**Pneumatically actuated wafer butterfly valve, DN80**

**Who needs it**
- Builders of water and mild process plant who open and shut lines from a controller.

**What it must do**
- Shut off water at 16 bar, 2 to 95 °C, tight from either side.
- Run on 6 bar plant air, which can rise to 8 bar. Full stroke within 2 s.
- Power lost: the valve shuts. Air lost: it stays where it is.
- Work by hand control without power, and stay in that state unattended.
- Show its position at a glance. Each end position adjusts by at least 3° either way.
- Line pressure must never blow the stem out, even with the actuator removed.
- Hand tools are enough to change the main seal. The coil comes off without opening the air path.

**What it must fit**
- Pipe flanges EN 1092 PN16: 200 mm outside, eight M16 bolts on 160 mm. Also class 150: four 5/8 in bolts on 152.4 mm.
- Face to face 46 mm (EN 558 series 20); pipe bores down to 68 mm.
- ISO 5211 F05 between valve and actuator, which are also sold separately; the actuator has a 14 mm star socket.
- VDI/VDE 3845 air pad and switch-box top; G1/4 ports.
- 24 V DC, at most 5 W, IP65, industrial form B plug.

**Limits**
- At most 280 mm above the pipe axis, 200 mm along the pipe, and no wider than the pipe flanges.
- At most 7 kg, so that one fitter can hang it.
- Plant rooms, 0 to 50 °C, splashed.

**Making**
- 6,000 a year; a middle-priced product.
- We are valve makers with a machine shop. Assembly is by hand at benches, and every tool must pay back at this volume.

# The design

**1. What the water and the air ask for**

- Thrust on the shut disc: 1.6 MPa × π/4 × 78² = 7.6 kN.
- Torque to break the disc out of its rubber: estimated at 29 N m, to be tested. This sizes the actuator.
- Air at 8 bar sets the strength of everything between piston and stop.

**2. One rubber part seals the line**

The disc sits centrally on its stem and wedges into an EPDM liner, so it seals the same from both sides. An offset disc would wear its seat less, but it needs a separate seat ring and retainer within 46 mm, and gaskets besides.

- The disc is 79.2 mm in a 78 mm seat: 0.6 mm a side, 10% of the 6 mm rubber.
- The seat is 48 mm wide in a 46 mm body. The pipe flanges squeeze it by 1 mm a side, so no gaskets are needed. A 1.5 mm gap round each seat flange takes the displaced rubber.
- The open disc reaches into the pipes. At the body's face its chord is 2 × √(39.6² − 23²) = 64.5 mm, which passes a 68 mm bore with 1.7 mm a side if the valve is centred. The bolt windows let the body sit about 3 mm low, so they must be narrowed or a centring aid added.

Body and disc are cast 316 stainless steel. The body's four ears have windows for four of the M16 bolts or for the four 5/8 in bolts.

**3. A 14 mm stem, fitted from above**

Half the thrust, 3.8 kN, goes to each bush, whose middle is 16 mm beyond the hub end. Bending there is 3,820 × 16 / 269 mm³ = 227 MPa, so the stem is tempered 420 stainless steel.

The lower bush is smaller than the upper, so both go in from the top and the foot stays blind. That leaves one way out for water, closed by the hub end on the rubber, the seat's tight hole and two O-rings.

A circlip on the stem, a shim and a circlip in the body stop blow-out. They belong to the valve, so they still hold with the actuator off.

A taper pin fixes the disc. It seals both hub walls and drives out with a punch.

**4. Two pistons, no return springs**

The valve must stay put when air fails, which rules out spring return. Springs would also use up air torque on the opening stroke.

Two opposed 63 mm pistons with racks turn a 24 mm pitch pinion:

- At 6 bar each gives 0.6 × π/4 × 63² = 1,870 N.
- Torque is 2 × 1,870 × 12 mm = 45 N m, estimated at 38 N m after friction.
- Stroke for 90° is 12 × π/2 = 18.85 mm.

A single piston would need 63 × √2 = 89 mm of bore and would push the pinion sideways with 3.7 kN on every stroke. The opposed racks cancel that force.

The cylinder lies along the pipe. Domed caps give the piston bosses room, and the actuator is 167 mm long.

**5. Stops that set both ends**

Screws through the caps could stop only the outward stroke. Instead a cam on the pinion meets two M6 screws, one for each end.

- At 8 bar the torque is 60 N m. At 9.5 mm from the axis this is 6.3 kN on a screw.
- The 4.8 mm tip presses on the cam with 348 MPa, so the cam is hardened.
- About 5.4 kN reaches the upper pinion bearing, which is bronze. The lower one takes about 0.9 kN and is acetal.

**6. A sleeve between two squares**

A 14 mm square is 19.8 mm across its corners. Even with the corners turned down, an 18 mm stem would leave 1.5 mm of wall in the 21 mm hub. The stem therefore carries an 11 mm nominal square, and a sintered stainless sleeve fills the star socket. The price is play: about 1.2° each way in the square and some 0.5° in the star. The stop screws are set to allow for it.

**7. Air control on the side pad**

A 5/2 spool valve bolts to the pad with its coil along the pipe, which keeps the width down.

- Coil off: a spring and supply air hold the spool so that air feeds both cylinder ends. The pistons move in and the disc shuts.
- Coil on: pilot air on a 22 mm piston beats the same pressure on the 12 mm spool. The middle chamber fills and the disc opens.
- A gallery in the housing wall feeds the ends, so there are no outside pipes.
- A button with a cone lifts the plunger by hand. A quarter turn latches it.
- A plate clamps the armature tube separately from the coil, so the coil comes off by its nut alone.

Two yellow arrows on a black dial stand in line with the disc.

**Making at 6,000 a year**

- **Body and disc:** investment cast, then machined on fits, faces and holes. The disc's rim and hub ends are polished because they wipe rubber.
- **Housing:** one extruded 6063 section, bored and hard anodised. The gallery comes with the section.
- **Caps, pistons, rear cover:** die cast with draft and cored hollows. The rack teeth are cast to size, with 0.8 mm root radii.
- **Pinion:** 42CrMo4, turned, hobbed, broached, hardened, ground and nickel plated. A run-out below the teeth clears the hob.
- **Cam and drive sleeve:** sintered, so each is one straight outline.
- **Seat and cap seals:** moulded rubber.
- **Top bush, guide bands, back pads, lower bearing, thrust washers, dial, arrows, pilot housing:** injection moulded.
- **Stem, spool, upper bearing, pilot piston, button:** turned from bar.
- **Valve block:** sawn and bored. The cross holes into the spool's bore end in ring chambers, so no hole edge cuts an O-ring.
- **Pilot plate:** stamped.
- **Two springs:** coiled from stainless steel wire.
- **Bought:** stem bushes, taper pin, circlips, shims, O-rings, lip seal, screws, nuts, washers, keeper pin, sealing ball, armature, coil and plug.

**Assembly**

1. Press in the foot bush, then the upper bush. Fold in the seat and push in the disc edgewise.
2. Lower the stem, ream the taper hole through disc and stem, and drive the pin. Add the O-rings, greased with silicone, then top bush, clips, shim and sleeve.
3. Press the upper bearing into the housing, then place the inner thrust washer and the cam. Feed the pinion, with its lower bearing and O-ring on, up through them and fit the upper O-ring, outer washer, shim and clip.
4. Turn the pinion to draw both pistons in together. Fit caps, stop screws and dial.
5. Build the solenoid valve.
6. Bolt the three units together, set the stops, cycle and leak test.

**Check against the brief**

| Target | Verdict |
|---|---|
| Tight at 16 bar, both ways | To be tested |
| Water 2 to 95 °C | To be tested; the seat and both stem O-rings are EPDM, because NBR may age fast in hot water. The rings are fitted with silicone grease because mineral grease swells EPDM |
| Works at 6 bar | To be tested; 38 N m against 29 N m, both estimates |
| Stands 8 bar air | To be tested; a jammed disc would load its pin to about 147 MPa, but annealed 316 yields in shear at about 120 MPa, so the pin must be cold-worked or thicker |
| Stroke within 2 s | To be tested; estimated under 1 s |
| Shuts without power | Met while air is present and the hand button is not latched |
| Stays without air | To be tested; only friction holds an open disc in the flow, whose torque has yet to be calculated and compared with it |
| Hand control that stays | Met, but it needs air |
| Visible position | Met |
| 3° adjustment | Met; the pistons have room for about 6° past each end, of which play in the drive takes 1.7° |
| No stem blow-out | Met by the clips; 1.6 × π/4 × 14² = 246 N puts about 20 MPa on the stem's groove. With the O-rings' thrust the body's clip takes 1.6 × π/4 × 19² = 454 N, about 10 MPa on its groove |
| Seal change, coil change | Met; the valve must leave the pipe for a new seal |
| Flanges, bolts, 46 mm, 68 mm bore | Met, except that the opening disc can strike a 68 mm bore unless the body is held central within 1.7 mm |
| F05, air pad, switch-box top, G1/4 | Met; the dial comes off to fit a switch box |
| 24 V, 5 W, IP65, plug | Met; 3 W coil rated IP65 |
| Height 280 mm | Met; 253 mm |
| Length 200 mm | Met; 174.5 mm including the coil nut |
| Within the flange width | Met; 74 mm from the axis at most, against 100 mm |
| 7 kg | To be weighed; estimated at about 5 kg |
| 0 to 50 °C, splashed | To be tested; the dial's screw is stainless, because blackened steel may rust there |
| Middle price, tools pay back | Not costed; unit cost and tool payback at 6,000 a year are needed before release |

design.py (build123d, millimetres) builds the pieces and their assembly, and ends with product, the parts list, where each made piece names the folder of its shop programs. Its other words: bodies: what moves as one, the first standing still; joins: how the copies of a body hold; joints: a tree, each at 0 in the pose drawn; after: joints that move first; holds_by: the pair that keeps a setting, or hand, or load; flexible: thin and springy; stops: copies that meet at the end of a range; couples: gears, screws, belts and cables; followers: pushed along until they touch; springs: their two ends; order: each copy with the way it comes from, and how far; show: about six seconds of the product at work; stands: false if it is held, hung or bolted down; mounted: what a wall, door or bench holds; yearly: how many are made in a year; spec: the ratings, loads, sizes and flows of such a product; turn: leaves its place by turning. Part 1 of 2:

FILE: design.py
"""Wafer butterfly valve DN80 PN16 with a double-acting rack and pinion actuator and a 5/2 solenoid valve."""
import math
from collections import namedtuple

from build123d import *


# A set of like holes. kind: drill, flat (flat floor), ream, seat (flat and reamed), bore or tap; thread: tapped depth.
Holes = namedtuple("Holes", "name places along d depth kind thread", defaults=("drill", 0))
X, Y, Z = Vector(1, 0, 0), Vector(0, 1, 0), Vector(0, 0, 1)
BASE = (Align.CENTER, Align.CENTER, Align.MIN)
SIDES = (-1, 1)
G14 = 13.157  # ISO 228 G1/4 air ports
WASHER_T = 1.6  # M6
LEAD_IN = (0.4, 0.7)  # 30 degrees at the mouth of a bore that O-rings enter
GATE_ROOM = 0.6  # for the vestige of a moulding's gate
THREADS = {3: (0.5, 2.5), 5: (0.8, 4.2), 6: (1, 5), G14: (1.337, 11.8)}  # pitch, tap drill

# ---- Valve: origin in the middle of the disc, pipe along x ----
PIPE_Z = 90
FACE_TO_FACE = 46  # EN 558 series 20
BODY_D = 118
EDGE_BREAK = 0.3  # on both edges of each pipe face
LAND_D, LAND_W = 90, 36  # the seat's flanges hook round this land
RECESS_D = 106  # the gap round the seat takes the rubber that the pipe flanges displace
SEAT_D, SEAT_W, SEAT_BORE, SEAT_LEAD, SEAT_FLAT = 103, 48, 78, 2.5, 37.2  # as moulded, before anything squeezes it
NECK_X, NECK_Y, NECK_D, RIB_Y = 26, 20, 25, 28
LABEL_W, LABEL_Z = 24, 94
NAME_PAD = (25, 49, 7.5)  # wide, high, thick
EAR_T, EAR_R, WINDOW_R, WEB_R, BLEND = 7, 14, 7.5, 65, 3
EAR = [(0, 84), (36, 90.5), (78.5, 59), (50, 23.5), (0, 23.5)]
WINDOW = [(28.5, 89), (69.5, 57.5), (50, 34), (10, 61)]  # takes M16 on 160 (EN 1092 PN16) and 5/8 on 152.4 (class 150)
TOP, FLANGE_D, FLANGE_T, TOP_FACE_D = 140, 73, 9, 65
F05 = [(25 * math.cos(a), 25 * math.sin(a)) for a in map(math.radians, range(45, 360, 90))]  # ISO 5211 F05
STEM_D, FOOT_D, STEM_PLAY, STEM_FOOT, SQUARE, SQUARE_H = 14, 12, 0.04, -60.5, 11, 16
SQUARE_PLAY = 0.18  # the stem's square enters the sleeve as sintered
DRIVE, SLEEVE_L = 14, 12  # ISO 5211 F05 square 14, on the stem's square by a sleeve
BUSH_D, FOOT_BUSH_D, BUSH_L, BUSH_Z = 16, 14, 15, 46.5  # both are pressed home from the top, the smaller through the seat of the larger
BUSH_END = BUSH_Z + BUSH_L
GLAND_D, GLAND_FLOOR, GLAND_TOP, TOP_BUSH_L, COLLAR_T = 19, 118, 132, 7, 1.5
CLIP_GROOVE, CLIP_SLOT = 13.4, 1.1  # DIN 471 14 x 1
CLIP_BORE, BORE_CLIP_T, BORE_CLIP_GROOVE = 24, 1.2, (25.2, 134.1, 135.4)  # DIN 472 24 x 1.2, whose lugs clear the stem when it is closed
DISC_D, DISC_T, RIM_T, RIM_W, HUB_D, HUB_END_D, HUB_H = 79.2, 8, 6.6, 4.5, 21, 23, 38  # rim and hub ends squeeze the seat by 10 %, about 12 % between flanges
RIM_LAND, EDGE_BEVEL, EDGE_R = 1.5, 1, 1.2  # the edges that wipe the rubber are rounded and polished
PIN_D, PIN_L, PIN_Z, PIN_PROUD = 6, 24, 20, 2  # ISO 2339 taper pin, in a hole reamed through disc and stem together
PIN_TAPER, PIN_TIGHT, PIN_TIP = 1 / 50, 0.03, HUB_D / 2 + PIN_PROUD - PIN_L  # driven home it seals both hub walls, and it drives out from behind
BODY_HOLES = [
    Holes("F05 recess", [(0, 0, TOP)], -Z, 35, 3, "flat"),
    Holes("circlip bore", [(0, 0, TOP)], -Z, CLIP_BORE, TOP - GLAND_TOP + COLLAR_T, "flat"),
    Holes("gland", [(0, 0, TOP)], -Z, GLAND_D, TOP - GLAND_FLOOR, "bore"),
    Holes("neck", [(0, 0, TOP)], -Z, BUSH_D + 1, TOP - BUSH_END - 1, "flat"),
    Holes("upper bush seat", [(0, 0, TOP)], -Z, BUSH_D, TOP - BUSH_Z, "seat"),
    Holes("way and lead for the foot bush", [(0, 0, TOP)], -Z, FOOT_BUSH_D + 0.5, TOP + BUSH_Z),
    Holes("F05 bolt holes", [(x, y, TOP) for x, y in F05], -Z, 6.6, FLANGE_T + 1),
]
FOOT_SEAT = Holes("foot bush seat", [(0, 0, -BUSH_Z)], -Z, FOOT_BUSH_D, BUSH_L, "ream")
BODY_LEADS = [(GLAND_D, GLAND_TOP - COLLAR_T), (BUSH_D, BUSH_END + 1)]  # bore, height of its mouth

# ---- Actuator: origin where cylinder and pinion cross ----
BORE, HALF_L, UNDER, ROOF, SIDE, PAD = 63, 60, -44, 43.5, 36, -47
SECTION = [(-33, UNDER, 2), (33, UNDER, 2), (33, -39.5, 1), (SIDE, -38, 2), (SIDE, 36, 2), (23, 36, 1.5), (22, ROOF, 2), (-22, ROOF, 2),
           (-23, 36, 1.5), (-SIDE, 36, 2), (-SIDE, 8.5, 4), (PAD, 6, 2), (PAD, -38, 2), (-34, -39, 1)]  # y, z, corner radius
NAMUR_X, NAMUR_Z, PAD_Z = 12, 16, -16  # VDI/VDE 3845 air pad, 24 x 32
GALLERY, GALLERY_D = (-29, -19.5), 3.5  # leads air to both ends
CAP_SCREWS = [(s * 26.5, t * 29) for s in SIDES for t in SIDES]
CAP_T, CAP_SEAT, CAP_WING, DOME_D, DOME_RIM_D, DOME_H, CROWN, CAP_WALL = 9, 8.5, 7.6, 64, 61, 20.5, 3, 3.5
SEAL_R, LOBE_R, SEAL_CORD, SEAL_GROOVE = 33.4, 4.2, 2, (2.5, 1.55)
STOP_X, STOP_Z, STOP_TIP, STOP_L = 9.5, 26, 14.5, 35  # screws of class 80; a turn shifts the end of travel by about 6 degrees
STOP_SEAL = (8.5, 1.4)  # its ring is a tenth larger than the room round the thread, and so is forced to the root
MODULE, TEETH, SHIFT, PRESSURE_ANGLE, BACKLASH, GEAR_W = 2, 12, 0.3, 20, 0.1, 26
PITCH, PITCH_R = math.pi * MODULE, MODULE * TEETH / 2
RACK_Y, TIP_R = PITCH_R + SHIFT * MODULE, PITCH_R + (1 + SHIFT) * MODULE
TRAVEL = 90
STROKE = PITCH_R * math.radians(TRAVEL)
PISTON_D, HEAD_IN, HEAD_OUT, BOSS_END, RACK_ROOT, RACK_END, RACK_GAPS = 62.5, 27, 39.5, 51, 16, -24.5, 7
BAND_GROOVE, RING_GROOVE = (60, 28.5, 32.5), (57.9, 34.2, 37.8)  # diameter, from, to
HEAD_BACK, RIB_W = HEAD_IN + 6.8, 6.5
TOOTH_FILLET = 0.4 * MODULE  # at the roots of the rack's teeth
RACK_BACK = [(-20.5, GEAR_W / 2 - 0.5), (-21, RIB_W / 2 + 1.5), (-22.5, RIB_W / 2), (-29.8, RIB_W / 2)]  # y, z
ROOT_CORES = [(-15, -7), (-16, 0), (-15, 7), (-23.2, 0)]  # hollow the rack's root
SHOE_X, SHOE_L, SHOE_Y, SHOE_LIPS = -12, 16, -28.5, RIB_W + 2.5
BEARING_D, JOURNAL_D, PINION_FOOT, JOURNAL_TOP, SHANK_D = 30, 29.5, -43.5, -26, 20
HOB_RELIEF = [(JOURNAL_D, JOURNAL_TOP - 3), (JOURNAL_D - 4, JOURNAL_TOP)]  # diameter, height
LOW_RING_GROOVE, LOW_BAND_GROOVE = (26.8, -41.5, -38.8), (27, -37.3, -32.2)
SHAFT_D, SHAFT_PLAY, SHAFT_TOP, SHAFT_FLATS, FLATS_H, SLOT = 14, 0.06, ROOF + 20, 10, 10, 4  # VDI/VDE 3845 shaft end
SOCKET, SOCKET_H = DRIVE + 0.1, 16  # ISO 5211 F05 star socket
CAM_Z, CAM_H, CAM_R, CAM_HUB_D, CAM_SQUARE, CAM_CORNERS = 16, 14.3, 19, 24, 14.2, 18  # its faces cover the tips of the stop screws
CAM_FILLET, CAM_RELIEF = 1, 0.3  # the round corners of its hole stand clear of the pinion's
CAM_SEAT_TOP, CAM_ROOM_D, CAM_ROOM_H = CAM_Z + CAM_H - 0.3, 2 * CAM_R + 2, 8  # the cam turns in a recess of the cylinder's roof
CEILING, UPPER_D, UPPER_L, UPPER_TIGHT, THRUST_D, THRUST_T, SPIGOT_H = 32, 17, 7, 0.03, 22, 1.5, 1
PINION_CLIP_Z = ROOF + THRUST_T + 1  # the shim under the clip is picked for 0.1 to 0.3 of end float
DIAL_Z, DIAL_D, SKIRT_H, CONE_D, CONE_H, DIAL_H, DIAL_WALL = ROOF + 0.5, 39, 7.5, 24, 19.5, 25, 2
ARROW_DROP, PEG_AT, PEG_D, PEG_END, PEG_DRAFT = 1.8, 14, 2, 10, 0.6  # an arrow plugs into its recess by a peg
GATE_NOTCH_W, GATE_NOTCH_Z = 1.4, 8.6  # before an arrow's tip, where it is gated
ARROW = [(12.4, -2.5), (14.6, -2.5), (14.6, -5), (17.6, -0.6), (17.6, 0.6), (14.6, 5), (14.6, 2.5), (12.4, 2.5)]  # seen from above
HOUSING_HOLES = [
    *[Holes("cap screws", [(s * HALF_L, y, z) for y, z in CAP_SCREWS], -s * X, 6, 16, "tap", 13.5) for s in SIDES],
    Holes("lower bearing seat", [(0, 0, UNDER)], Z, BEARING_D, 18, "bore"),
    Holes("thrust face", [(0, 0, UNDER)], Z, BEARING_D - 0.5, CEILING - UNDER, "flat"),
    Holes("upper bearing seat", [(0, 0, UNDER)], Z, UPPER_D, ROOF - UNDER + 2, "ream"),
    Holes("F05 threads", [(x, y, UNDER) for x, y in F05], Z, 6, 13, "tap", 11),
    Holes("VDI/VDE 3845 threads 80 x 30", [(s * 40, t * 15, ROOF) for s in SIDES for t in SIDES], -Z, 5, 10, "tap", 8),
    Holes("air ports", [(s * NAMUR_X, PAD, PAD_Z) for s in SIDES], Y, G14, 14.5, "tap", 12.5),
    Holes("feed to the middle", [(-NAMUR_X, PAD, PAD_Z + 3)], Y, GALLERY_D, 21),
    Holes("feed to the gallery", [(NAMUR_X, PAD, GALLERY[1])], Y, GALLERY_D - 0.2, GALLERY[0] - PAD),
    Holes("NAMUR threads", [(s * NAMUR_X, PAD, PAD_Z + t * NAMUR_Z) for s in SIDES for t in SIDES], Y, 5, 11, "tap", 9.5),
    Holes("stop screw seal seats", [(s * STOP_X, -SIDE, STOP_Z) for s in SIDES], Y, *STOP_SEAL, "flat"),
    Holes("stop screw threads", [(s * STOP_X, -SIDE, STOP_Z) for s in SIDES], Y, 6, 28, "tap", 26),
]
PINION_HOLES = [
    Holes("socket pilot", [(0, 0, PINION_FOOT)], Z, DRIVE + 0.5, SOCKET_H + 2.5),
    Holes("indicator thread", [(0, 0, SHAFT_TOP)], -Z, 6, 18, "tap", 16),
]
CAP_HOLES = Holes("screw holes", [(0, y, z) for y, z in CAP_SCREWS], X, 6.6, CAP_T + 0.5)

# ---- Solenoid valve: origin in the middle of the block ----
BLOCK_END, BLOCK_W, BLOCK_H, PORT_X, MOUNT_SINK, VENT_Z = 31.5, 27, 40, 22.5, 5, -3
SPOOL_AT, PILOT_AT, COIL_AT = (0, 3), (-10, -7.5), (0, 1.5)  # y, z of spool, pilot drilling and coil
SPOOL_BORE, SPOOL_D, SPOOL_NECK, SPOOL_STROKE = 12, 11.85, 8, 5
SPOOL_END = BLOCK_END - SPOOL_STROKE / 2
SPOOL_RINGS = [s * x for s in SIDES for x in (NAMUR_X - 1.5, NAMUR_X + 1.5, SPOOL_END - 2)]
SPOOL_GROOVES = [(8.8, x - 1.1, x + 1.1) for x in SPOOL_RINGS] + [(SPOOL_NECK, -25, -15.5), (SPOOL_NECK, -8.5, 8.5), (SPOOL_NECK, 15.5, 25)]
FEED_D, FEED_X = 4.2, (-20.2, 0, 20.2)
CHAMBER_D, CHAMBER_W, CHAMBER_RAMP = 13.6, 2.8, 1.4  # too shallow for a ring to leave its groove, and ramped to the floor
CHAMBERS = sorted([-NAMUR_X, NAMUR_X, *FEED_X])
SPRING_HOLE, SPRING_POCKET = 15, 4
SPOOL_SPRING = dict(wire=0.6, outer=4.7, active_coils=16, free_length=32, fitted_length=SPRING_HOLE + SPOOL_STROKE + SPRING_POCKET)
BUTTON_SPRING = dict(wire=0.4, outer=3.8, active_coils=4, free_length=7.1, fitted_length=4.8)
END_SCREWS = [(-9.4, 15), (9.4, -15)]
MOUNTS = [(-NAMUR_X, NAMUR_Z), (NAMUR_X, -NAMUR_Z)]
COVER_T, COVER_SEAT, PILOT_L, PLATE_T, PLATE_R, PLATE_HOLE, M3_CLEAR, M3_SINK = 6, 3.5, 21.5, 2, 1.5, 9.2, 3.4, 6.3
PILOT_BORE, PILOT_DEPTH, PILOT_GROOVE = 22, 10, (16, 6.4, 9.2)  # shifts the spool from 1.5 bar
PILOT_PISTON = [(8, 0, SPOOL_STROKE), (PILOT_BORE - 0.3, SPOOL_STROKE, PILOT_DEPTH)]  # stem and head: diameter, from, to
CROSS_X, WELL_X, NOZZLE_X, LIFT = 12.8, 15.5, 17.1, 0.8  # along the pilot housing
BALL_D, BALL_SINK, BALL_Z = 2.5, 2, -6.3
BUTTON_X, BUTTON_D, BUTTON_TOP, BUTTON_TRAVEL, BUTTON_TURN = 16.5, 9.5, 22.5, 1.8, 90
BUTTON_FLOOR, BUTTON_HEAD, BUTTON_SHANK, BUTTON_LAND, BUTTON_GROOVE, BUTTON_SLOT = 6.8, 15.6, 2.9, 4, (2.55, 12.2, 13.5), 1
KEEPER, KEEPER_D, TRACK_R, TRACK_W, DETENT = (4, 17.75), 1.5, 3.2, 1.6, 0.2  # the keeper pin runs in a bayonet track of the button's head
TRACK_FOOT, TRACK_Z = KEEPER[1] - KEEPER_D / 2, KEEPER[1] + BUTTON_TRAVEL - TRACK_W / 2
PILOT_POCKETS = [  # face, depth, y, z, wide, high; they keep 1.5 of wall to every room that holds air
    (0, 13.5, -7.1, -14.1, 8.4, 7), (0, 13.5, 4.55, -13.9, 3.3, 7.2), (0, 9.7, -1, -13.4, 11, 7.4), (0, 9.7, 9.6, -9.1, 3.6, 4.4), (0, 9, 3, 16.9, 16, 2.6),
    (PILOT_L, -9.5, 8.9, 13, 4.8, 9.4), (PILOT_L, -9.5, -8.4, 10.1, 5.8, 2.8), *[(PILOT_L, -9.3, s * 9.9, 1.1, 2.9, 11.4) for s in SIDES],
    (PILOT_L, -5.7, -2.6, -12.2, 17.4, 10.8), (PILOT_L, -5.7, 7.3, -8.8, 8, 5.4)]
FLOOR_POCKETS = [*[(PILOT_DEPTH, 3.8, s * 4.8, -0.4, 3.9, 8.6) for s in SIDES], (PILOT_DEPTH, 2.7, 0, 7, 8.4, 3.6)]  # these hold pilot air
TUBE_D, TUBE_FLANGE, PLUNGER_D, PLUNGER_L = 9, (11, 2), 7.4, 16
COIL_L, COIL_W, COIL_TOP, COIL_FOOT, NUT_D, NUT_H = 29, 22, 10, -19, 19, 7
PLUG_X, PLUG_L, PLUG_W, PLUG_H, GLAND_Z = 17, 27, 21, 28, -20
BLADES = [(-4, -5.5, 0), (-4, 5.5, 0), (7, 0, 90)]  # industrial form B: x, y, turn
BLOCK_HOLES = [
    Holes("ports R, P, S", [(x, 0, -BLOCK_H / 2) for x in (-PORT_X, 0, PORT_X)], Z, G14, 15, "tap", 12.5),
    Holes("port feeds", [(x, SPOOL_AT[0], -BLOCK_H / 2) for x in FEED_X], Z, FEED_D, 20),
    Holes("NAMUR seal recesses", [(s * NAMUR_X, BLOCK_W / 2, 0) for s in SIDES], -Y, 19.5, 1.4, "flat"),
    Holes("outlets", [(s * NAMUR_X, BLOCK_W / 2, 0) for s in SIDES], -Y, FEED_D, 10.5),
    Holes("ball seat", [(0, BLOCK_W / 2, BALL_Z)], -Y, BALL_D - 0.05, BALL_SINK + 0.8, "seat"),
    Holes("pilot feed", [(0, BLOCK_W / 2, BALL_Z)], -Y, 2, BLOCK_W / 2 - PILOT_AT[0], "flat"),
    Holes("screw head seats", [(x, -BLOCK_W / 2, z) for x, z in MOUNTS], Y, 9.5, MOUNT_SINK, "flat"),
    Holes("mounting holes", [(x, -BLOCK_W / 2, z) for x, z in MOUNTS], Y, 5.5, BLOCK_W + 0.5),
    Holes("pilot drilling", [(BLOCK_END, *PILOT_AT)], -X, 3, BLOCK_END + 1),
    Holes("pilot seal recess", [(BLOCK_END, *PILOT_AT)], -X, 5.3, 0.8, "flat"),
    *[Holes("end screws", [(s * BLOCK_END, y, z) for y, z in END_SCREWS], -s * X, 3, 9.5, "tap", 8) for s in SIDES],
]
SPOOL_HOLES = [
    Holes("spring seat", [(-SPOOL_END, 0, 0)], X, 5, SPRING_HOLE, "flat"),
    Holes("air to the spring end", [(-SPOOL_END, 0, 0)], X, 3, SPOOL_END - 1),
    Holes("cross hole", [(-3, 0, SPOOL_NECK / 2)], -Z, 2, SPOOL_NECK + 1),
]
PILOT_HOLES = [
    Holes("cross hole", [(CROSS_X, BLOCK_W / 2, PILOT_AT[1])], -Y, 3, BLOCK_W / 2 - PILOT_AT[0], "tap", 7.5),
    Holes("riser", [(CROSS_X, COIL_AT[0], -BLOCK_H / 2)], Z, 3, BLOCK_H / 2 + COIL_AT[1] + 0.8, "tap", 7.5),
    Holes("nozzle", [(NOZZLE_X, *COIL_AT)], -X, 1.2, NOZZLE_X - CROSS_X),
    Holes("way to the piston", [(WELL_X, 3.7, COIL_AT[1])], -X, 1.5, 3),
    Holes("keeper pin", [(PILOT_L, *KEEPER)], -X, KEEPER_D + 0.1, 10.3),
]
BUTTON_BORE = Holes("button bore", [(BUTTON_X, 0, BUTTON_HEAD - BUTTON_TRAVEL)], -Z, BUTTON_LAND + 0.3, 5, "ream")  # lets a lightly squeezed ring seal


# ---- Features that many pieces share ----
def drill(*sets):
    for h in sets:
        with Locations(*[Plane(p, z_dir=h.along) for p in h.places]):
            Cylinder((THREADS[h.d][1] if h.thread else h.d) / 2, h.depth, align=BASE, mode=Mode.SUBTRACT)
            if h.thread:
                Cylinder(h.d / 2, h.thread, align=BASE, mode=Mode.SUBTRACT)


def turned(profile, axis=Axis.Z, mode=Mode.ADD, rounded=(), radius=0):
    """Revolves a closed outline of (radius, place along the axis); the corners listed under rounded take the radius."""
    place = lambda r, z: Plane(axis.position, z_dir=axis.direction).from_local_coords((r, 0, z))
    outline = Face(Wire.make_polygon([place(*p) for p in profile]))
    if rounded:
        outline = outline.fillet_2d(radius, [outline.vertices().sort_by_distance(place(*p))[0] for p in rounded])
    revolve(outline, axis, mode=mode)


def both_halves(half):
    return half + [(r, -place) for r, place in half[::-1]]


def ring(inner, outer, start, end, axis=Axis.Z, mode=Mode.ADD):
    turned([(inner / 2, start), (outer / 2, start), (outer / 2, end), (inner / 2, end)], axis, mode)


def groove(d, start, end, axis=Axis.Z):
    ring(d, d + 8, start, end, axis, Mode.SUBTRACT)


def lead_in(d, mouth, inward):
    wide, deep = LEAD_IN
    turned([(0, 0), (d / 2 + wide, 0), (d / 2, deep), (0, deep)], Axis(mouth, inward), Mode.SUBTRACT)


def star(flats):
    """Two squares, 45 degrees apart."""
    with BuildSketch() as points:
        for turn in (0, 45):
            Rectangle(flats, flats, turn)
    return points.sketch


def along_x(y, z):
    return Axis((0, y, z), X)


# ---- Valve ----
def body_casting(stock=0):
    with BuildPart() as body:
        with BuildSketch(Plane.YZ) as ears:
            Polygon(*EAR[::-1], align=None)
            fillet(ears.vertices().filter_by(lambda v: v.X > 1 and v.Y > 50), EAR_R)
            with BuildSketch(mode=Mode.SUBTRACT) as window:
                Polygon(*WINDOW[::-1], align=None)
                Circle(WEB_R, mode=Mode.SUBTRACT)
                fillet(window.vertices(), WINDOW_R)
            mirror(about=Plane.YZ)
            mirror(about=Plane.XZ)
            with Locations((0, -PIPE_Z + 6)):
                Rectangle(RIB_Y, PIPE_Z + TOP - 10, align=(Align.CENTER, Align.MIN))
            fillet(ears.vertices().filter_by(lambda v: abs(abs(v.X) - RIB_Y / 2) < 0.1 and 80 < v.Y < 100), 6)
        extrude(amount=EAR_T / 2, both=True)
        fillet([e for f in body.faces().filter_by(Plane.YZ) for e in f.edges()], 1.5)
        with BuildPart() as neck:
            with BuildSketch(Plane.XY.offset(-PIPE_Z)):
                RectangleRounded(NECK_X, NECK_Y, 1)
                Circle(NECK_D / 2)
            extrude(amount=PIPE_Z + TOP - FLANGE_T)
            fillet(neck.edges().group_by(Axis.Z)[0], 0.8)
        Cylinder(BODY_D / 2, FACE_TO_FACE + 2 * stock, rotation=(0, 90, 90))
        on_ring = lambda e: all(abs(math.hypot(p.Y, p.Z) - BODY_D / 2) < 0.01 and abs(p.X) <= NECK_X / 2 + 0.1 for p in e.positions([0, 0.5, 1]))
        fillet(body.edges().filter_by(on_ring), BLEND)
        with BuildSketch(Plane.XY.offset(LABEL_Z)):  # label pad on the neck
            with Locations((NECK_X / 4, 0)):
                RectangleRounded(NECK_X / 2, LABEL_W, 1)
        extrude(amount=TOP - FLANGE_T - LABEL_Z)
        with BuildSketch(Plane.XZ.offset(RECESS_D / 2 - 1)):  # pad for the rating plate
            RectangleRounded(*NAME_PAD[:2], 4)
        extrude(amount=NAME_PAD[2], taper=15)
        turned([(0, TOP - FLANGE_T - 2 * BLEND), (NECK_D / 2 - 1, TOP - FLANGE_T - 2 * BLEND), (NECK_D / 2 + 2 * BLEND, TOP - FLANGE_T),
                (FLANGE_D / 2 - 1, TOP - FLANGE_T), (FLANGE_D / 2, TOP - FLANGE_T + 1), (FLANGE_D / 2, TOP - 1.5),
                (TOP_FACE_D / 2, TOP - 1), (TOP_FACE_D / 2, TOP + stock), (0, TOP + stock)])
        ring(0, LAND_D - 2 * stock, -FACE_TO_FACE, FACE_TO_FACE, Axis.X, Mode.SUBTRACT)
        turned([(0, 0), (BUSH_D / 2 - 2.5, 0), (BUSH_D / 2 - 1, TOP + stock), (0, TOP + stock)], mode=Mode.SUBTRACT)  # the neck is cored
        for s in SIDES:  # recesses for the seat's flanges
            ring(0, RECESS_D - 2 * stock, s * (LAND_W / 2 + stock), s * FACE_TO_FACE, Axis.X, Mode.SUBTRACT)
    return body.part


def make_body():
    with BuildPart() as body:
        add(body_casting())
        pipe_faces = body.faces().filter_by(Plane.YZ).filter_by(lambda f: abs(abs(f.center().X) - FACE_TO_FACE / 2) < 0.01)
        chamfer(pipe_faces.edges(), EDGE_BREAK)
        drill(*BODY_HOLES, FOOT_SEAT)
        for d, z in BODY_LEADS:
            lead_in(d, (0, 0, z), -Z)
        ring(0, *BORE_CLIP_GROOVE, mode=Mode.SUBTRACT)
    return body.part


def make_seat():
    corners = [(SEAT_D / 2 - 0.5, SEAT_W / 2), (LAND_D / 2 + 1, SEAT_W / 2), (SEAT_BORE / 2 + SEAT_LEAD, FACE_TO_FACE / 2 + 0.2)]  # the face falls toward the bore
    half = [(LAND_D / 2, LAND_W / 2), (SEAT_D / 2, LAND_W / 2), *corners, (SEAT_BORE / 2, SEAT_W / 2 - 2 * SEAT_LEAD)]
    with BuildPart() as seat:
        turned(both_halves(half), Axis.X, rounded=both_halves(corners), radius=1.5)
        for s in SIDES:  # flats on which the hub ends seal
            ring(0, HUB_END_D + 3, s * SEAT_FLAT, s * (SEAT_BORE / 2 + 1))
        Cylinder(STEM_D / 2 - 0.4, SEAT_D, mode=Mode.SUBTRACT)  # tight on the stem
    return seat.part


def disc_casting(stock=0):
    """With stock the bevels run on to the cast crown; without, their edges are round."""
    r, land, end = DISC_D / 2, RIM_LAND / 2, HUB_END_D / 2
    rim = [(r - EDGE_BEVEL, land + EDGE_BEVEL), (r + stock, land - stock)]
    hub_end = [(end, HUB_H - EDGE_BEVEL), (end - EDGE_BEVEL - stock, HUB_H + stock)]
    polished = lambda edge: {} if stock else dict(rounded=both_halves(edge), radius=EDGE_R)
    with BuildPart() as disc:
        turned(both_halves([(0, DISC_T / 2), (HUB_D / 4, DISC_T / 2), (r - RIM_W, RIM_T / 2), *rim]), Axis.X, **polished(rim))
        Box(BODY_D, BODY_D, 2 * (HUB_H + stock), mode=Mode.INTERSECT)
        turned(both_halves([(HUB_D / 2, HUB_H - 6), (end, HUB_H - 2.5), *hub_end, (0, HUB_H + stock)]), **polished(hub_end))
    return disc.part


def pin_taper(less=0):
    """Radius and x at both ends of the pin, or of its hole."""
    return [((PIN_D + along * PIN_TAPER - less) / 2, PIN_TIP + along) for along in (0, PIN_L)]


def pin_hole():
    turned([(0, PIN_TIP), *pin_taper(PIN_TIGHT), (0, PIN_TIP + PIN_L)], along_x(0, PIN_Z), Mode.SUBTRACT)


def make_disc():
    with BuildPart() as disc:
        add(disc_casting())
        Cylinder(STEM_D / 2, DISC_D, mode=Mode.SUBTRACT)
        pin_hole()
    return disc.part


def make_stem():
    r, foot, end = (STEM_D - STEM_PLAY) / 2, (FOOT_D - STEM_PLAY) / 2, TOP + SQUARE_H
    with BuildPart() as stem:
        turned([(0, STEM_FOOT), (foot - 0.5, STEM_FOOT), (foot, STEM_FOOT + 1), (foot, 0.5 - BUSH_Z), (r, 3 - BUSH_Z), (r, end - 1), (r - 1, end), (0, end)])
        groove(CLIP_GROOVE, GLAND_TOP, GLAND_TOP + CLIP_SLOT)
        with BuildSketch(Plane.XY.offset(TOP)):
            Circle(STEM_D)
            Rectangle(SQUARE - SQUARE_PLAY, SQUARE - SQUARE_PLAY, mode=Mode.SUBTRACT)
        extrude(amount=SQUARE_H, mode=Mode.SUBTRACT)
        pin_hole()
    return stem.part


def make_drive_sleeve():
    with BuildPart() as part:
        with BuildSketch() as section:
            add(star(DRIVE))
            fillet(section.vertices().sort_by_distance((0, 0))[8:], 0.8)
            RectangleRounded(SQUARE, SQUARE, 1, mode=Mode.SUBTRACT)
        extrude(amount=SLEEVE_L)
    return part.part


def sleeve(inner, outer, length, split=0):
    with BuildPart() as part:
        ring(inner, outer, 0, length)
        if split:
            with Locations((0, -outer / 2, 0)):
                Box(split, outer, length, align=BASE, mode=Mode.SUBTRACT)
    return part.part


def make_top_bush():
    with BuildPart() as bush:
        for outer, length in ((GLAND_D, TOP_BUSH_L), (CLIP_BORE, COLLAR_T)):
            ring(STEM_D + 0.2, outer - 0.2, 0, length)
        split(bisect_by=Plane.XZ.offset(GATE_ROOM - bush.part.bounding_box().max.Y))  # a flat on the collar takes the gate
    return bush.part


# ---- Actuator ----
def housing_section():
    with BuildSketch() as section:
        Polygon(*[p[:2] for p in SECTION], align=None)
        for y, z, radius in SECTION:
            fillet(section.vertices().sort_by_distance((y, z))[0], radius)
    return section.sketch


def make_housing():
    with BuildPart() as housing:
        with BuildSketch(Plane.YZ):
            add(housing_section())
            Circle(BORE / 2, mode=Mode.SUBTRACT)
            with Locations(GALLERY):
                Circle(GALLERY_D / 2, mode=Mode.SUBTRACT)
        extrude(amount=HALF_L, both=True)
        drill(*HOUSING_HOLES)
        for s in SIDES:
            lead_in(BORE, (s * HALF_L, 0, 0), -s * X)
        lead_in(BEARING_D, (0, 0, UNDER), Z)
        lead_in(UPPER_D, (0, 0, ROOF), -Z)
        ring(0, CAM_ROOM_D, CEILING - CAM_ROOM_H, CEILING, mode=Mode.SUBTRACT)
    return housing.part


def seal_line():
    """The cap seal runs round the bore, and round the gallery in a lobe."""
    with BuildSketch() as line:
        Circle(SEAL_R)
        with Locations(GALLERY):
            Circle(LOBE_R)
        fillet(line.vertices().filter_by(lambda v: v.X < 0), 2.5)
    return line.face()


def cap_casting(stock=0):
    r, rim = DOME_D / 2, DOME_RIM_D / 2
    with BuildPart() as cap:
        with BuildSketch(Plane.YZ):
            add(housing_section())
        extrude(amount=CAP_T, taper=1.5)
        fillet(cap.edges().group_by(Axis.X)[-1], 1.2)
        if stock:
            extrude(cap.faces().sort_by(Axis.X)[0], stock)
        for wall, start, mode in ((0, CAP_T, Mode.ADD), (CAP_WALL, -1, Mode.SUBTRACT)):
            with BuildSketch() as dome:
                with BuildLine():
                    Polyline((DOME_H + CROWN - wall, 0), (start, 0), (start, r - 0.7 * wall), (DOME_H - wall, rim - wall))
                    TangentArc((DOME_H + CROWN - wall, 0), (DOME_H - wall, rim - wall), tangent=(0, 1))
                make_face()
                fillet(dome.vertices().sort_by_distance((DOME_H, rim))[0], 2)
            revolve(axis=Axis.X, mode=mode)
        fillet(cap.edges().filter_by(GeomType.CIRCLE).filter_by(lambda e: abs(e.radius - r) < 0.01), 1.5)
        with BuildSketch(Plane.XY):  # the wing beside the air pad stands back
            Polygon((CAP_T, 2 - SIDE), (CAP_WING, -SIDE), (CAP_WING, PAD), (CAP_T, PAD), align=None)
        extrude(amount=-UNDER, both=True, mode=Mode.SUBTRACT)
        with BuildSketch(Plane.YZ.offset(CAP_T)):  # seats for the screw heads
            with Locations(*CAP_SCREWS):
                Circle(5.6)
        extrude(amount=CAP_SEAT - CAP_T, mode=Mode.SUBTRACT)
        with BuildSketch(Plane.YZ.offset(-1)):  # pockets that keep the walls even
            with Locations((0, 38.7), (0, -39)):
                SlotOverall(36, 4.5)
            with Locations((-41.2, PAD_Z)):
                SlotOverall(38, 6, rotation=90)
        extrude(amount=6.5, taper=5, mode=Mode.SUBTRACT)
        fillet(cap.edges().filter_by_position(Axis.X, 5.4, 5.6), 1)
        with BuildSketch(Plane.YZ.offset(-1)):  # air way from the gallery
            SlotCenterPoint(Vector(GALLERY) * 0.8, GALLERY, GALLERY_D + 0.5)
        extrude(amount=5.5, taper=5, mode=Mode.SUBTRACT)
    return cap.part


def make_right_cap():
    with BuildPart() as cap:
        add(cap_casting())
        with BuildSketch(Plane.YZ):
            add(offset(seal_line(), SEAL_GROOVE[0] / 2, mode=Mode.PRIVATE))
            add(offset(seal_line(), -SEAL_GROOVE[0] / 2, mode=Mode.PRIVATE), mode=Mode.SUBTRACT)
        extrude(amount=SEAL_GROOVE[1], mode=Mode.SUBTRACT)
        drill(CAP_HOLES)
    return cap.part


def make_left_cap():
    return mirror(make_right_cap(), Plane.YZ)


def make_cap_seal():
    path = seal_line().outer_wire()
    with BuildPart() as seal:
        with BuildSketch(Plane(path @ 0, x_dir=Z, z_dir=path % 0)):
            Circle(SEAL_CORD / 2)
        sweep(path=path)
    return seal.part


def piston_casting(stock=0):
    r, slope = PISTON_D / 2 + stock, math.tan(math.radians(PRESSURE_ANGLE))
    flank = [(PITCH / 4 + BACKLASH + h * slope, h) for h in (-1.25 * MODULE, 1.25 * MODULE)]  # cast to size, with twice the pinion's backlash
    with BuildPart() as piston:
        turned([(0, HEAD_IN), (r + stock, HEAD_IN), (r, HEAD_OUT), (26.3, HEAD_OUT), (26, HEAD_BACK), (11.5, HEAD_BACK),
                (11, BOSS_END), (7.5, BOSS_END), (6.5, HEAD_BACK), (0, HEAD_BACK)], Axis.X)  # head, hollow behind, with a hollow boss
        fillet(piston.edges().filter_by(GeomType.CIRCLE).filter_by_position(Axis.X, HEAD_BACK - 1, HEAD_BACK + 1), 1.5)
        for x, draft, flare in ((HEAD_IN, 0.8, 2), (HEAD_IN - 3, 0.75, 0.3), (RACK_ROOT, 0.6, 0), (RACK_END, 0, 0)):  # the rack is a tee that flares into the head
            (back, side), *rib = [(y - draft, z + draft) for y, z in RACK_BACK]
            half = [(MODULE - RACK_Y + flare, side + flare), (back, side + flare), *rib]
            with BuildSketch(Plane.YZ.offset(x)):
                Polygon(*half, *[(y, -z) for y, z in half[::-1]], align=None)
        loft(ruled=True)
        for at in ROOT_CORES:
            turned([(0, HEAD_BACK + 2), (2.5, HEAD_BACK + 2), (1.7, HEAD_IN - 7), (0, HEAD_IN - 8)], along_x(*at), Mode.SUBTRACT)
        with BuildSketch() as gaps:
            with Locations((-PITCH, -RACK_Y)), GridLocations(PITCH, 0, RACK_GAPS, 1):
                Polygon(*flank, *[(-x, y) for x, y in flank[::-1]], align=None)
            fillet(gaps.vertices().group_by(Axis.Y)[0], TOOTH_FILLET)
        extrude(amount=GEAR_W, both=True, mode=Mode.SUBTRACT)
        with Locations((SHOE_X, SHOE_Y, 0)):  # seat for the back pad
            Box(SHOE_L + 0.2, 5, GEAR_W, align=(Align.CENTER, Align.MAX, Align.CENTER), mode=Mode.SUBTRACT)
    return piston.part


def make_piston():
    with BuildPart() as piston:
        add(piston_casting())
        groove(*BAND_GROOVE, Axis.X)
        groove(*RING_GROOVE, Axis.X)
    return piston.part


def make_guide_band():
    d, start, end = BAND_GROOVE
    return sleeve(d, BORE - 0.2, end - start - 0.2, split=2)


def make_back_pad():
    with BuildPart() as pad:
        with BuildSketch(Plane.YZ):
            with Locations((SHOE_Y, 0)):
                Rectangle(4, 18, align=(Align.MAX, Align.CENTER))
                with GridLocations(0, SHOE_LIPS, 1, 2):
                    Rectangle(4, 1.6)  # two lips straddle the rack's rib
            Circle(BORE / 2 - 0.05, mode=Mode.INTERSECT)
        extrude(amount=SHOE_L / 2, both=True)
    return pad.part


def gear_outline():
    angle = math.radians(PRESSURE_ANGLE)
    base, root = PITCH_R * math.cos(angle), TIP_R - 2.25 * MODULE
    involute = lambda a: math.tan(a) - a
    at_base = (PITCH / 2 + 2 * SHIFT * MODULE * math.tan(angle) - BACKLASH) / (2 * PITCH_R) + involute(angle)
    flank = [(r, at_base - involute(math.acos(base / r))) for r in (base + (TIP_R - base) * (k / 5) ** 1.5 for k in range(6))]
    step, foot = 2 * math.pi / TEETH, at_base + 0.06
    with BuildSketch() as gear:
        with BuildLine():
            for k in range(TEETH):
                point = lambda r, a: (r * math.cos(k * step + a), r * math.sin(k * step + a))
                for s in SIDES:
                    Spline(*[point(r, s * a) for r, a in flank])
                    TangentArc(point(base, s * at_base), point(root, s * foot), tangent=point(-1, s * at_base))
                ThreePointArc(point(TIP_R, -flank[-1][1]), point(TIP_R, 0), point(TIP_R, flank[-1][1]))
                ThreePointArc(point(root, foot), point(root, step / 2), point(root, step - foot))
        make_face()
    return gear.sketch


def make_pinion():
    shaft, journal = (SHAFT_D - SHAFT_PLAY) / 2, JOURNAL_D / 2
    with BuildPart() as pinion:
        turned([(0, PINION_FOOT), (journal - 0.5, PINION_FOOT), (journal, PINION_FOOT + 0.5), *[(d / 2, z) for d, z in HOB_RELIEF],
                (SHANK_D / 2, JOURNAL_TOP), (SHANK_D / 2, CAM_Z), (CAM_CORNERS / 2, CAM_Z), (CAM_CORNERS / 2, CAM_SEAT_TOP), (shaft, CAM_SEAT_TOP),
                (shaft, SHAFT_TOP - 1.5), (shaft - 0.7, SHAFT_TOP), (0, SHAFT_TOP)])
        extrude(gear_outline(), GEAR_W / 2, both=True)
        for cut in (LOW_RING_GROOVE, LOW_BAND_GROOVE, (CLIP_GROOVE, PINION_CLIP_Z, PINION_CLIP_Z + CLIP_SLOT)):
            groove(*cut)
        for z, flats in ((CAM_Z, (CAM_SQUARE, CAM_SQUARE)), (SHAFT_TOP - FLATS_H, (SHAFT_FLATS, SHANK_D))):
            with BuildSketch(Plane.XY.offset(z)):
                Circle(SHANK_D)
                Rectangle(*flats, mode=Mode.SUBTRACT)
            extrude(amount=SHAFT_TOP - z, mode=Mode.SUBTRACT)
        with Locations((0, 0, SHAFT_TOP - SLOT)):
            Box(SLOT, SHANK_D, SLOT, align=BASE, mode=Mode.SUBTRACT)
        with BuildSketch(Plane.XY.offset(PINION_FOOT)):
            add(star(SOCKET))
        extrude(amount=SOCKET_H, mode=Mode.SUBTRACT)
        drill(*PINION_HOLES)
    return pinion.part


def make_stop_cam():
    with BuildPart() as cam:
        with BuildSketch() as lobe:  # two stop faces, a quarter turn apart
            Circle(CAM_R)
            Polygon((0, -STOP_TIP), (BORE, -STOP_TIP), (-STOP_TIP, BORE), (-STOP_TIP, 0), align=None, mode=Mode.INTERSECT)
            Circle(CAM_HUB_D / 2)
            fillet(lobe.vertices(), CAM_FILLET)
        extrude(amount=CAM_H)
        with BuildSketch() as hole:
            Rectangle(CAM_SQUARE + 0.2, CAM_SQUARE + 0.2)
            Circle(CAM_CORNERS / 2 + CAM_RELIEF, mode=Mode.INTERSECT)
            fillet(hole.vertices(), CAM_FILLET)
        extrude(amount=CAM_H, mode=Mode.SUBTRACT)
    return cam.part


def arrow_plate(play=0, proud=0):
    """An arrow that lies on the indicator's cone, with upright sides."""
    cone = [(DIAL_D / 2, SKIRT_H), (CONE_D / 2, CONE_H)]
    with BuildPart() as plate:
        turned([(r, z - ARROW_DROP) for r, z in cone] + [(r, z + proud) for r, z in cone[::-1]])
        with BuildSketch():
            Polygon(*ARROW, align=None)
            offset(amount=play, kind=Kind.INTERSECTION)
        extrude(amount=DIAL_H, mode=Mode.INTERSECT)
    return plate.part


def arrow_post(d):
    """An arrow's peg, or the boss that takes it; it ends within the arrow's thickness."""
    top = ARROW_DROP / 2
    with BuildPart() as post:
        with BuildSketch(Plane.XY.offset(PEG_END)), Locations((PEG_AT, 0)):
            Circle(d / 2)
        extrude(amount=CONE_H - PEG_END, taper=-PEG_DRAFT)
        chamfer(post.edges().sort_by(Axis.Z)[0], 0.3)
        turned([(0, 0), (DIAL_D / 2, 0), (DIAL_D / 2, SKIRT_H - top), (CONE_D / 2, CONE_H - top), (0, CONE_H - top)], mode=Mode.INTERSECT)
    return post.part


def make_indicator_arrow():
    """Two of the four recesses take one: those in line with the disc."""
    return arrow_plate() + arrow_post(PEG_D + 0.08)


def make_indicator():
    r, top, hub = DIAL_D / 2, CONE_D / 2, CONE_H - FLATS_H + 3
    recess, boss = arrow_plate(play=0.1, proud=1), arrow_post(PEG_D + 2.4)
    with BuildPart() as dial:
        with BuildSketch(Plane.XZ):
            with BuildLine():
                Polyline((6.5, DIAL_H), (5.7, DIAL_H), (5.5, CONE_H + DIAL_WALL), (3.3, CONE_H + DIAL_WALL), (3.3, hub), (8.5, hub), (8.7, CONE_H - 1),
                         (top - 1.7, CONE_H - 1), (r - DIAL_WALL - 0.2, SKIRT_H - 0.7), (r - DIAL_WALL, 0), (r + 0.15, 0), (r, SKIRT_H), (top, CONE_H), (top - 0.7, CONE_H + 0.3))
                RadiusArc((6.5, DIAL_H), (top - 0.7, CONE_H + 0.3), 12)
            make_face()
        revolve()
        with BuildSketch(Plane.XY.offset(hub)):
            Circle(SHAFT_D / 2 + 0.15)
            Rectangle(SHAFT_FLATS + 0.3, DIAL_D, mode=Mode.INTERSECT)
        extrude(amount=CONE_H - hub, taper=0.6, mode=Mode.SUBTRACT)
        with PolarLocations(0, 4):
            add(boss)
            add(recess, mode=Mode.SUBTRACT)
        with BuildSketch(Plane.XY.offset(PEG_END)), PolarLocations(PEG_AT, 4):
            Circle(PEG_D / 2)
        extrude(amount=CONE_H - PEG_END, taper=-PEG_DRAFT, mode=Mode.SUBTRACT)
        with BuildSketch(Plane.XY.offset(GATE_NOTCH_Z)), PolarLocations(max(ARROW)[0], 2, 90):
            Rectangle(2 * GATE_ROOM, GATE_NOTCH_W)
        extrude(amount=CONE_H - GATE_NOTCH_Z, mode=Mode.SUBTRACT)
    return dial.part


def make_lower_bearing():
    d, start, end = LOW_BAND_GROOVE
    return sleeve(d, BEARING_D - 0.2, end - start - 0.2, split=1.5)


def make_upper_bearing():
    """Takes the stop's reaction, 5.4 kN at 8 bar. Its bore closes to size as it is pressed in."""
    with BuildPart() as bush:
        ring(SHAFT_D + UPPER_TIGHT, UPPER_D + UPPER_TIGHT, 0, UPPER_L)
        chamfer(bush.edges().group_by(Axis.Z)[0].sort_by(SortBy.RADIUS)[-1], LEAD_IN[0])
    return bush.part


def make_thrust_washer():
    """Its spigot centres it in the bearing's seat; the outer one's closes the O-ring's gland."""
    with BuildPart() as washer:
        for outer, length in ((THRUST_D, THRUST_T), (UPPER_D - 0.2, THRUST_T + SPIGOT_H)):
            ring(SHAFT_D + 0.3, outer, 0, length)
    return washer.part


# ---- Solenoid valve ----
def make_valve_block():
    half = [(0, CHAMBER_W / 2 + CHAMBER_RAMP), (SPOOL_BORE / 2, CHAMBER_W / 2 + CHAMBER_RAMP), (CHAMBER_D / 2, CHAMBER_W / 2)]
    with BuildPart() as block:
        Box(2 * BLOCK_END, BLOCK_W, BLOCK_H)
        fillet(block.edges().filter_by(Axis.X), 0.5)
        ring(0, SPOOL_BORE, -BLOCK_END, BLOCK_END, along_x(*SPOOL_AT), Mode.SUBTRACT)
        for at in CHAMBERS:  # every cross hole ends in a ring chamber, so that no edge cuts a ring
            turned([(r, at + x) for r, x in both_halves(half)], along_x(*SPOOL_AT), Mode.SUBTRACT)
        lead_in(SPOOL_BORE, (BLOCK_END, *SPOOL_AT), -X)
        drill(*BLOCK_HOLES)
    return block.part


def make_spool():
    with BuildPart() as spool:
        ring(0, SPOOL_D, -SPOOL_END, SPOOL_END, Axis.X)
        for cut in SPOOL_GROOVES:
            groove(*cut, Axis.X)
        drill(*SPOOL_HOLES)
    return spool.part


def make_pilot_piston():
    with BuildPart() as piston:
        for step in PILOT_PISTON:
            ring(0, *step, Axis.X)
        groove(*PILOT_GROOVE, Axis.X)
    return piston.part


def make_rear_cover():
    with BuildPart() as cover:
        with BuildSketch(Plane.YZ):
            RectangleRounded(BLOCK_W, BLOCK_H, PLATE_R)
        extrude(amount=-COVER_T, taper=1.5)
        turned([(0, 0), (8.8, 0), (8.7, -1.15), (6.8, -1.15), (6.7, -0.3), (2.8, -0.3), (2.5, -SPRING_POCKET), (0, -SPRING_POCKET)],
               along_x(*SPOOL_AT), Mode.SUBTRACT)  # O-ring groove and spring pocket
        for y, z in END_SCREWS:
            turned([(0, 0), (M3_CLEAR / 2, 0), (M3_CLEAR / 2 + 0.15, -COVER_SEAT), (3, -COVER_SEAT), (3.15, -COVER_T), (0, -COVER_T)], along_x(y, z), Mode.SUBTRACT)
        with BuildSketch(Plane.YZ):  # cored out
            for y, z, wide, high in ((-3.5, -12.7, 15.5, 10), (3.5, 15.7, 15.5, 4)):
                with Locations((y, z)):
                    RectangleRounded(wide, high, 1.5)
        extrude(amount=-SPRING_POCKET, taper=4, mode=Mode.SUBTRACT)
        fillet(cover.edges(Select.LAST).group_by(Axis.X)[0], 0.6)
    return cover.part


def button_room():
    stop, bore, guide = BUTTON_HEAD - BUTTON_TRAVEL, BUTTON_LAND / 2 + 0.08, BUTTON_SHANK / 2 + 0.05
    with BuildPart() as room:
        turned([(0, BLOCK_H / 2), (BUTTON_D / 2 + 0.18, BLOCK_H / 2), (BUTTON_D / 2 + 0.12, stop), (bore + 0.35, stop), (bore, stop - 0.55),
                (bore - 0.07, BUTTON_FLOOR), (guide + 0.04, BUTTON_FLOOR), (guide, 3.25), (0, 3.25)], Axis((BUTTON_X, 0, 0), Z))
        with BuildSketch(Plane.XY.offset(stop)), Locations((PILOT_L, 0)):  # the head's room is open toward the plate
            Rectangle(4, 5)
        extrude(amount=BLOCK_H / 2 - stop, taper=-0.6)
    return room.part


def pilot_moulding():
    with BuildPart() as pilot:
        with BuildSketch(Plane.YZ):
            RectangleRounded(BLOCK_W, BLOCK_H, PLATE_R)
        extrude(amount=PILOT_L, taper=0.6)
        turned([(0, 0), (PILOT_BORE / 2 + 0.1, 0), (PILOT_BORE / 2, PILOT_DEPTH), (0, PILOT_DEPTH)], along_x(*SPOOL_AT), Mode.SUBTRACT)
        lead_in(PILOT_BORE + 0.1, (0, *SPOOL_AT), X)
        seat = PILOT_L - TUBE_FLANGE[1]
        turned([(0, PILOT_L), (6.75, PILOT_L), (6.7, seat), (4.6, seat), (4.5, WELL_X), (1.7, WELL_X), (1.2, NOZZLE_X), (0, NOZZLE_X)], along_x(*COIL_AT), Mode.SUBTRACT)
        for x, depth, y, z, wide, high in PILOT_POCKETS + FLOOR_POCKETS:
            with BuildSketch(Plane.YZ.offset(x)), Locations((y, z)):
                RectangleRounded(wide, high, 1.2)
            extrude(amount=depth, taper=0.6, mode=Mode.SUBTRACT)
        add(button_room(), mode=Mode.SUBTRACT)
        turned([(0, 0), (1.5, 0), (1.3, CROSS_X + 1), (0, CROSS_X + 1)], along_x(*PILOT_AT), Mode.SUBTRACT)  # pilot air
        for at in END_SCREWS:
            turned([(0, 0), (M3_CLEAR / 2, 0), (M3_CLEAR / 2 + 0.25, PILOT_L), (0, PILOT_L)], along_x(*at), Mode.SUBTRACT)
        with Locations((0, -BLOCK_W / 2, VENT_Z)):  # vents the room in front of the piston
            Box(3, BLOCK_W, 2, mode=Mode.SUBTRACT)
    return pilot.part


def make_pilot_housing():
    with BuildPart() as pilot:
        add(pilot_moulding())
        drill(*PILOT_HOLES, BUTTON_BORE)
    return pilot.part


def button_profile():
    """Diameter and height, from the cone that wedges the plunger over to its exhaust seat up to the head."""
    tip, shoulder = COIL_AT[1] + PLUNGER_D / 2, BUTTON_FLOOR + BUTTON_SPRING["fitted_length"]
    return [(BUTTON_SHANK - 2, tip), (BUTTON_SHANK, tip + 1.5), (BUTTON_SHANK, shoulder), (BUTTON_LAND, shoulder), (BUTTON_LAND, BUTTON_HEAD),
            (BUTTON_D, BUTTON_HEAD), (BUTTON_D, BUTTON_TOP)]


def make_override_button():
    """Pressed and turned a quarter clockwise, it stays down: its spring seats the keeper pin in the track's notch."""
    profile = [(d / 2, z) for d, z in button_profile()]
    with BuildPart() as button:
        turned([(0, profile[0][1]), *profile, (0, BUTTON_TOP)])
        groove(*BUTTON_GROOVE)
        for floor, turn in ((TRACK_FOOT, 90), (TRACK_Z - DETENT, 90 + BUTTON_TURN)):  # the way down, and the notch
            with BuildSketch(Plane.XY.offset(floor)), PolarLocations(TRACK_R, 1, turn):
                Rectangle(BUTTON_D, BUTTON_D, align=(Align.MIN, Align.CENTER))
            extrude(amount=TRACK_Z + TRACK_W - floor, mode=Mode.SUBTRACT)
        with BuildSketch(Plane.YZ), Locations((TRACK_R, TRACK_Z)):
            Rectangle(BUTTON_D, TRACK_W, align=Align.MIN)
        revolve(revolution_arc=BUTTON_TURN, mode=Mode.SUBTRACT)
        with Locations((0, 0, BUTTON_TOP - BUTTON_SLOT)):  # for a screwdriver
            Box(2 * BUTTON_D, BUTTON_SLOT, BUTTON_SLOT, align=BASE, mode=Mode.SUBTRACT)
    return button.part


def make_pilot_plate():
    with BuildPart() as plate:
        with BuildSketch():
            RectangleRounded(BLOCK_W, BLOCK_H, PLATE_R)
            with Locations(COIL_AT):
                Circle(PLATE_HOLE / 2, mode=Mode.SUBTRACT)
        extrude(amount=PLATE_T)
        with Locations(*[(*at, PLATE_T) for at in END_SCREWS]):
            CounterSinkHole(M3_CLEAR / 2, M3_SINK / 2, counter_sink_angle=90)
    return plate.part


def coil_spring(wire, outer, fitted_length, **_):  # the room that the coils take
    return sleeve(outer - 2 * wire, outer, fitted_length)


def make_spool_spring():
    return coil_spring(**SPOOL_SPRING)


def make_button_spring():
    return coil_spring(**BUTTON_SPRING)


# ---- Bought parts ----
def make_disc_pin():
    with BuildPart() as part:
        turned([(0, PIN_TIP), *pin_taper(), (0, PIN_TIP + PIN_L)], Axis.X, rounded=pin_taper(), radius=0.8)
    return part.part


def make_pilot_piston_ring():
    """A lip seal; its lips face the pilot air."""
    middle = (PILOT_BORE + PILOT_GROOVE[0]) / 4
    lip = [(1.3, 0), (1.3, 1.1), (1.7, 2.35), (1.25, 2.55), (0.4, 1.1)]
    with BuildPart() as seal:
        turned([(middle + s * out, x) for s in SIDES for out, x in lip[::s]], Axis.X)
    return seal.part


def make_armature_tube():
    (d, t), end = TUBE_FLANGE, PLATE_T + COIL_L
    core = NOZZLE_X - PILOT_L + PLUNGER_L + LIFT
    with BuildPart() as tube:
        turned([(PLUNGER_D / 2 + 0.1, -t), (d / 2, -t), (d / 2, 0), (TUBE_D / 2, 0), (TUBE_D / 2, end - 1), (4, end - 1), (4, end + 5),
                (0.75, end + 5), (0.75, core), (PLUNGER_D / 2 + 0.1, core)], Axis.X)
    return tube.part


def make_coil():
    with BuildPart() as coil:
        with Locations((COIL_L / 2, 0, COIL_FOOT)):
            Box(COIL_L, COIL_W, COIL_TOP - COIL_FOOT, align=BASE)
        fillet(coil.edges(), 1.2)
        ring(0, TUBE_D + 0.1, 0, COIL_L, Axis.X, Mode.SUBTRACT)
        with Locations(*[Location((PLUG_X + x, y, COIL_FOOT - 7), turn) for x, y, turn in BLADES]):
            Box(6.3, 0.8, 7, align=BASE)
        ring(0, 3, 0, 6, Axis((PLUG_X, 0, COIL_FOOT), Z), Mode.SUBTRACT)
    return coil.part


def make_coil_nut():
    with BuildPart() as nut:
        Cylinder(NUT_D / 2, NUT_H, align=BASE)
        fillet(nut.edges().sort_by(Axis.Z)[-1], 1)
        with Locations((0, 0, 1.5)), PolarLocations(NUT_D / 2 + 0.6, 10):
            Cylinder(1.6, NUT_H, align=BASE, mode=Mode.SUBTRACT)
        ring(0, 8, 0, NUT_H - 1.2, mode=Mode.SUBTRACT)
        ring(0, 1.2, 0, NUT_H, mode=Mode.SUBTRACT)  # pilot exhaust
    return nut.part


def make_plug_cover():
    with BuildPart() as cover:
        with BuildSketch():
            RectangleRounded(PLUG_L, PLUG_W, 2)
        extrude(amount=-PLUG_H)
        fillet(cover.edges().group_by(Axis.Z)[0], 1)
        ring(0, 13, -PLUG_L / 2, -PLUG_L / 2 - 12, along_x(0, GLAND_Z))
        with BuildSketch():
            RectangleRounded(PLUG_L - 3, PLUG_W - 3, 1)
        extrude(amount=4 - PLUG_H, mode=Mode.SUBTRACT)
        ring(0, 8, 0, -PLUG_L, along_x(0, GLAND_Z), Mode.SUBTRACT)
        ring(0, 7, -PLUG_H / 2, -PLUG_H)  # the screw's pillar bears on the insert
        with Locations(Plane((0, 0, -PLUG_H), z_dir=-Z)):
            CounterBoreHole(M3_CLEAR / 2, 3.2, 2.5)
    return cover.part


def make_plug_insert():
    with BuildPart() as insert:
        with BuildSketch():
            RectangleRounded(PLUG_L - 3, PLUG_W - 3, 1)
            Circle(M3_CLEAR / 2, mode=Mode.SUBTRACT)
        extrude(amount=-PLUG_H / 2)
        with Locations(*[Location((x, y, -7.5), turn) for x, y, turn in BLADES]):
            Box(6.5, 0.8, 7.5, align=BASE, mode=Mode.SUBTRACT)
    return insert.part


def make_gland_nut():
    with BuildPart() as nut:
        with BuildSketch():
            RegularPolygon(8, 6, major_radius=False)
        extrude(amount=12)
        turned([(6.5, 0), (8, 0), (8.8, 1), (8.8, 9), (6.5, 12), (4, 12), (4, 7), (6.5, 7)], mode=Mode.INTERSECT)
    return nut.part

def o_ring(bore, cord):
    with BuildPart() as part:
        Torus((bore + cord) / 2, cord / 2)
    return part.part


def hexagon_m6(height, shank=0):
    """A nut, or with a shank a hexagon bolt."""
    with BuildPart() as part:
        with BuildSketch():
            RegularPolygon(5, 6, major_radius=False)
        extrude(amount=height)
        turned([(0, 0), (4.95, 0), (5.8, 0.6), (5.8, height - 0.6), (4.95, height), (0, height)], mode=Mode.INTERSECT)
        if shank:
            turned([(0, 0), (3, 0), (3, 0.6 - shank), (2.4, -shank), (0, -shank)])
        else:
            Hole(3)
    return part.part


def screw(d, length, head_d, head_h, edge, key=0):
    """A round-headed screw with a hexagon socket for the key, or else a cross recess."""
    with BuildPart() as part:
        turned([(0, -length), (0.4 * d, -length), (d / 2, 0.1 * d - length), (d / 2, 0), (head_d / 2, 0), (head_d / 2, head_h), (0, head_h)])
        fillet(part.edges().sort_by(Axis.Z)[-1], edge)
        with BuildSketch(Plane.XY.offset(head_h)):
            if key:
                RegularPolygon(key / 2, 6, major_radius=False)
            else:
                Rectangle(d, d / 5)
                Rectangle(d / 5, d)
        extrude(amount=-0.55 * head_h, mode=Mode.SUBTRACT)
    return part.part
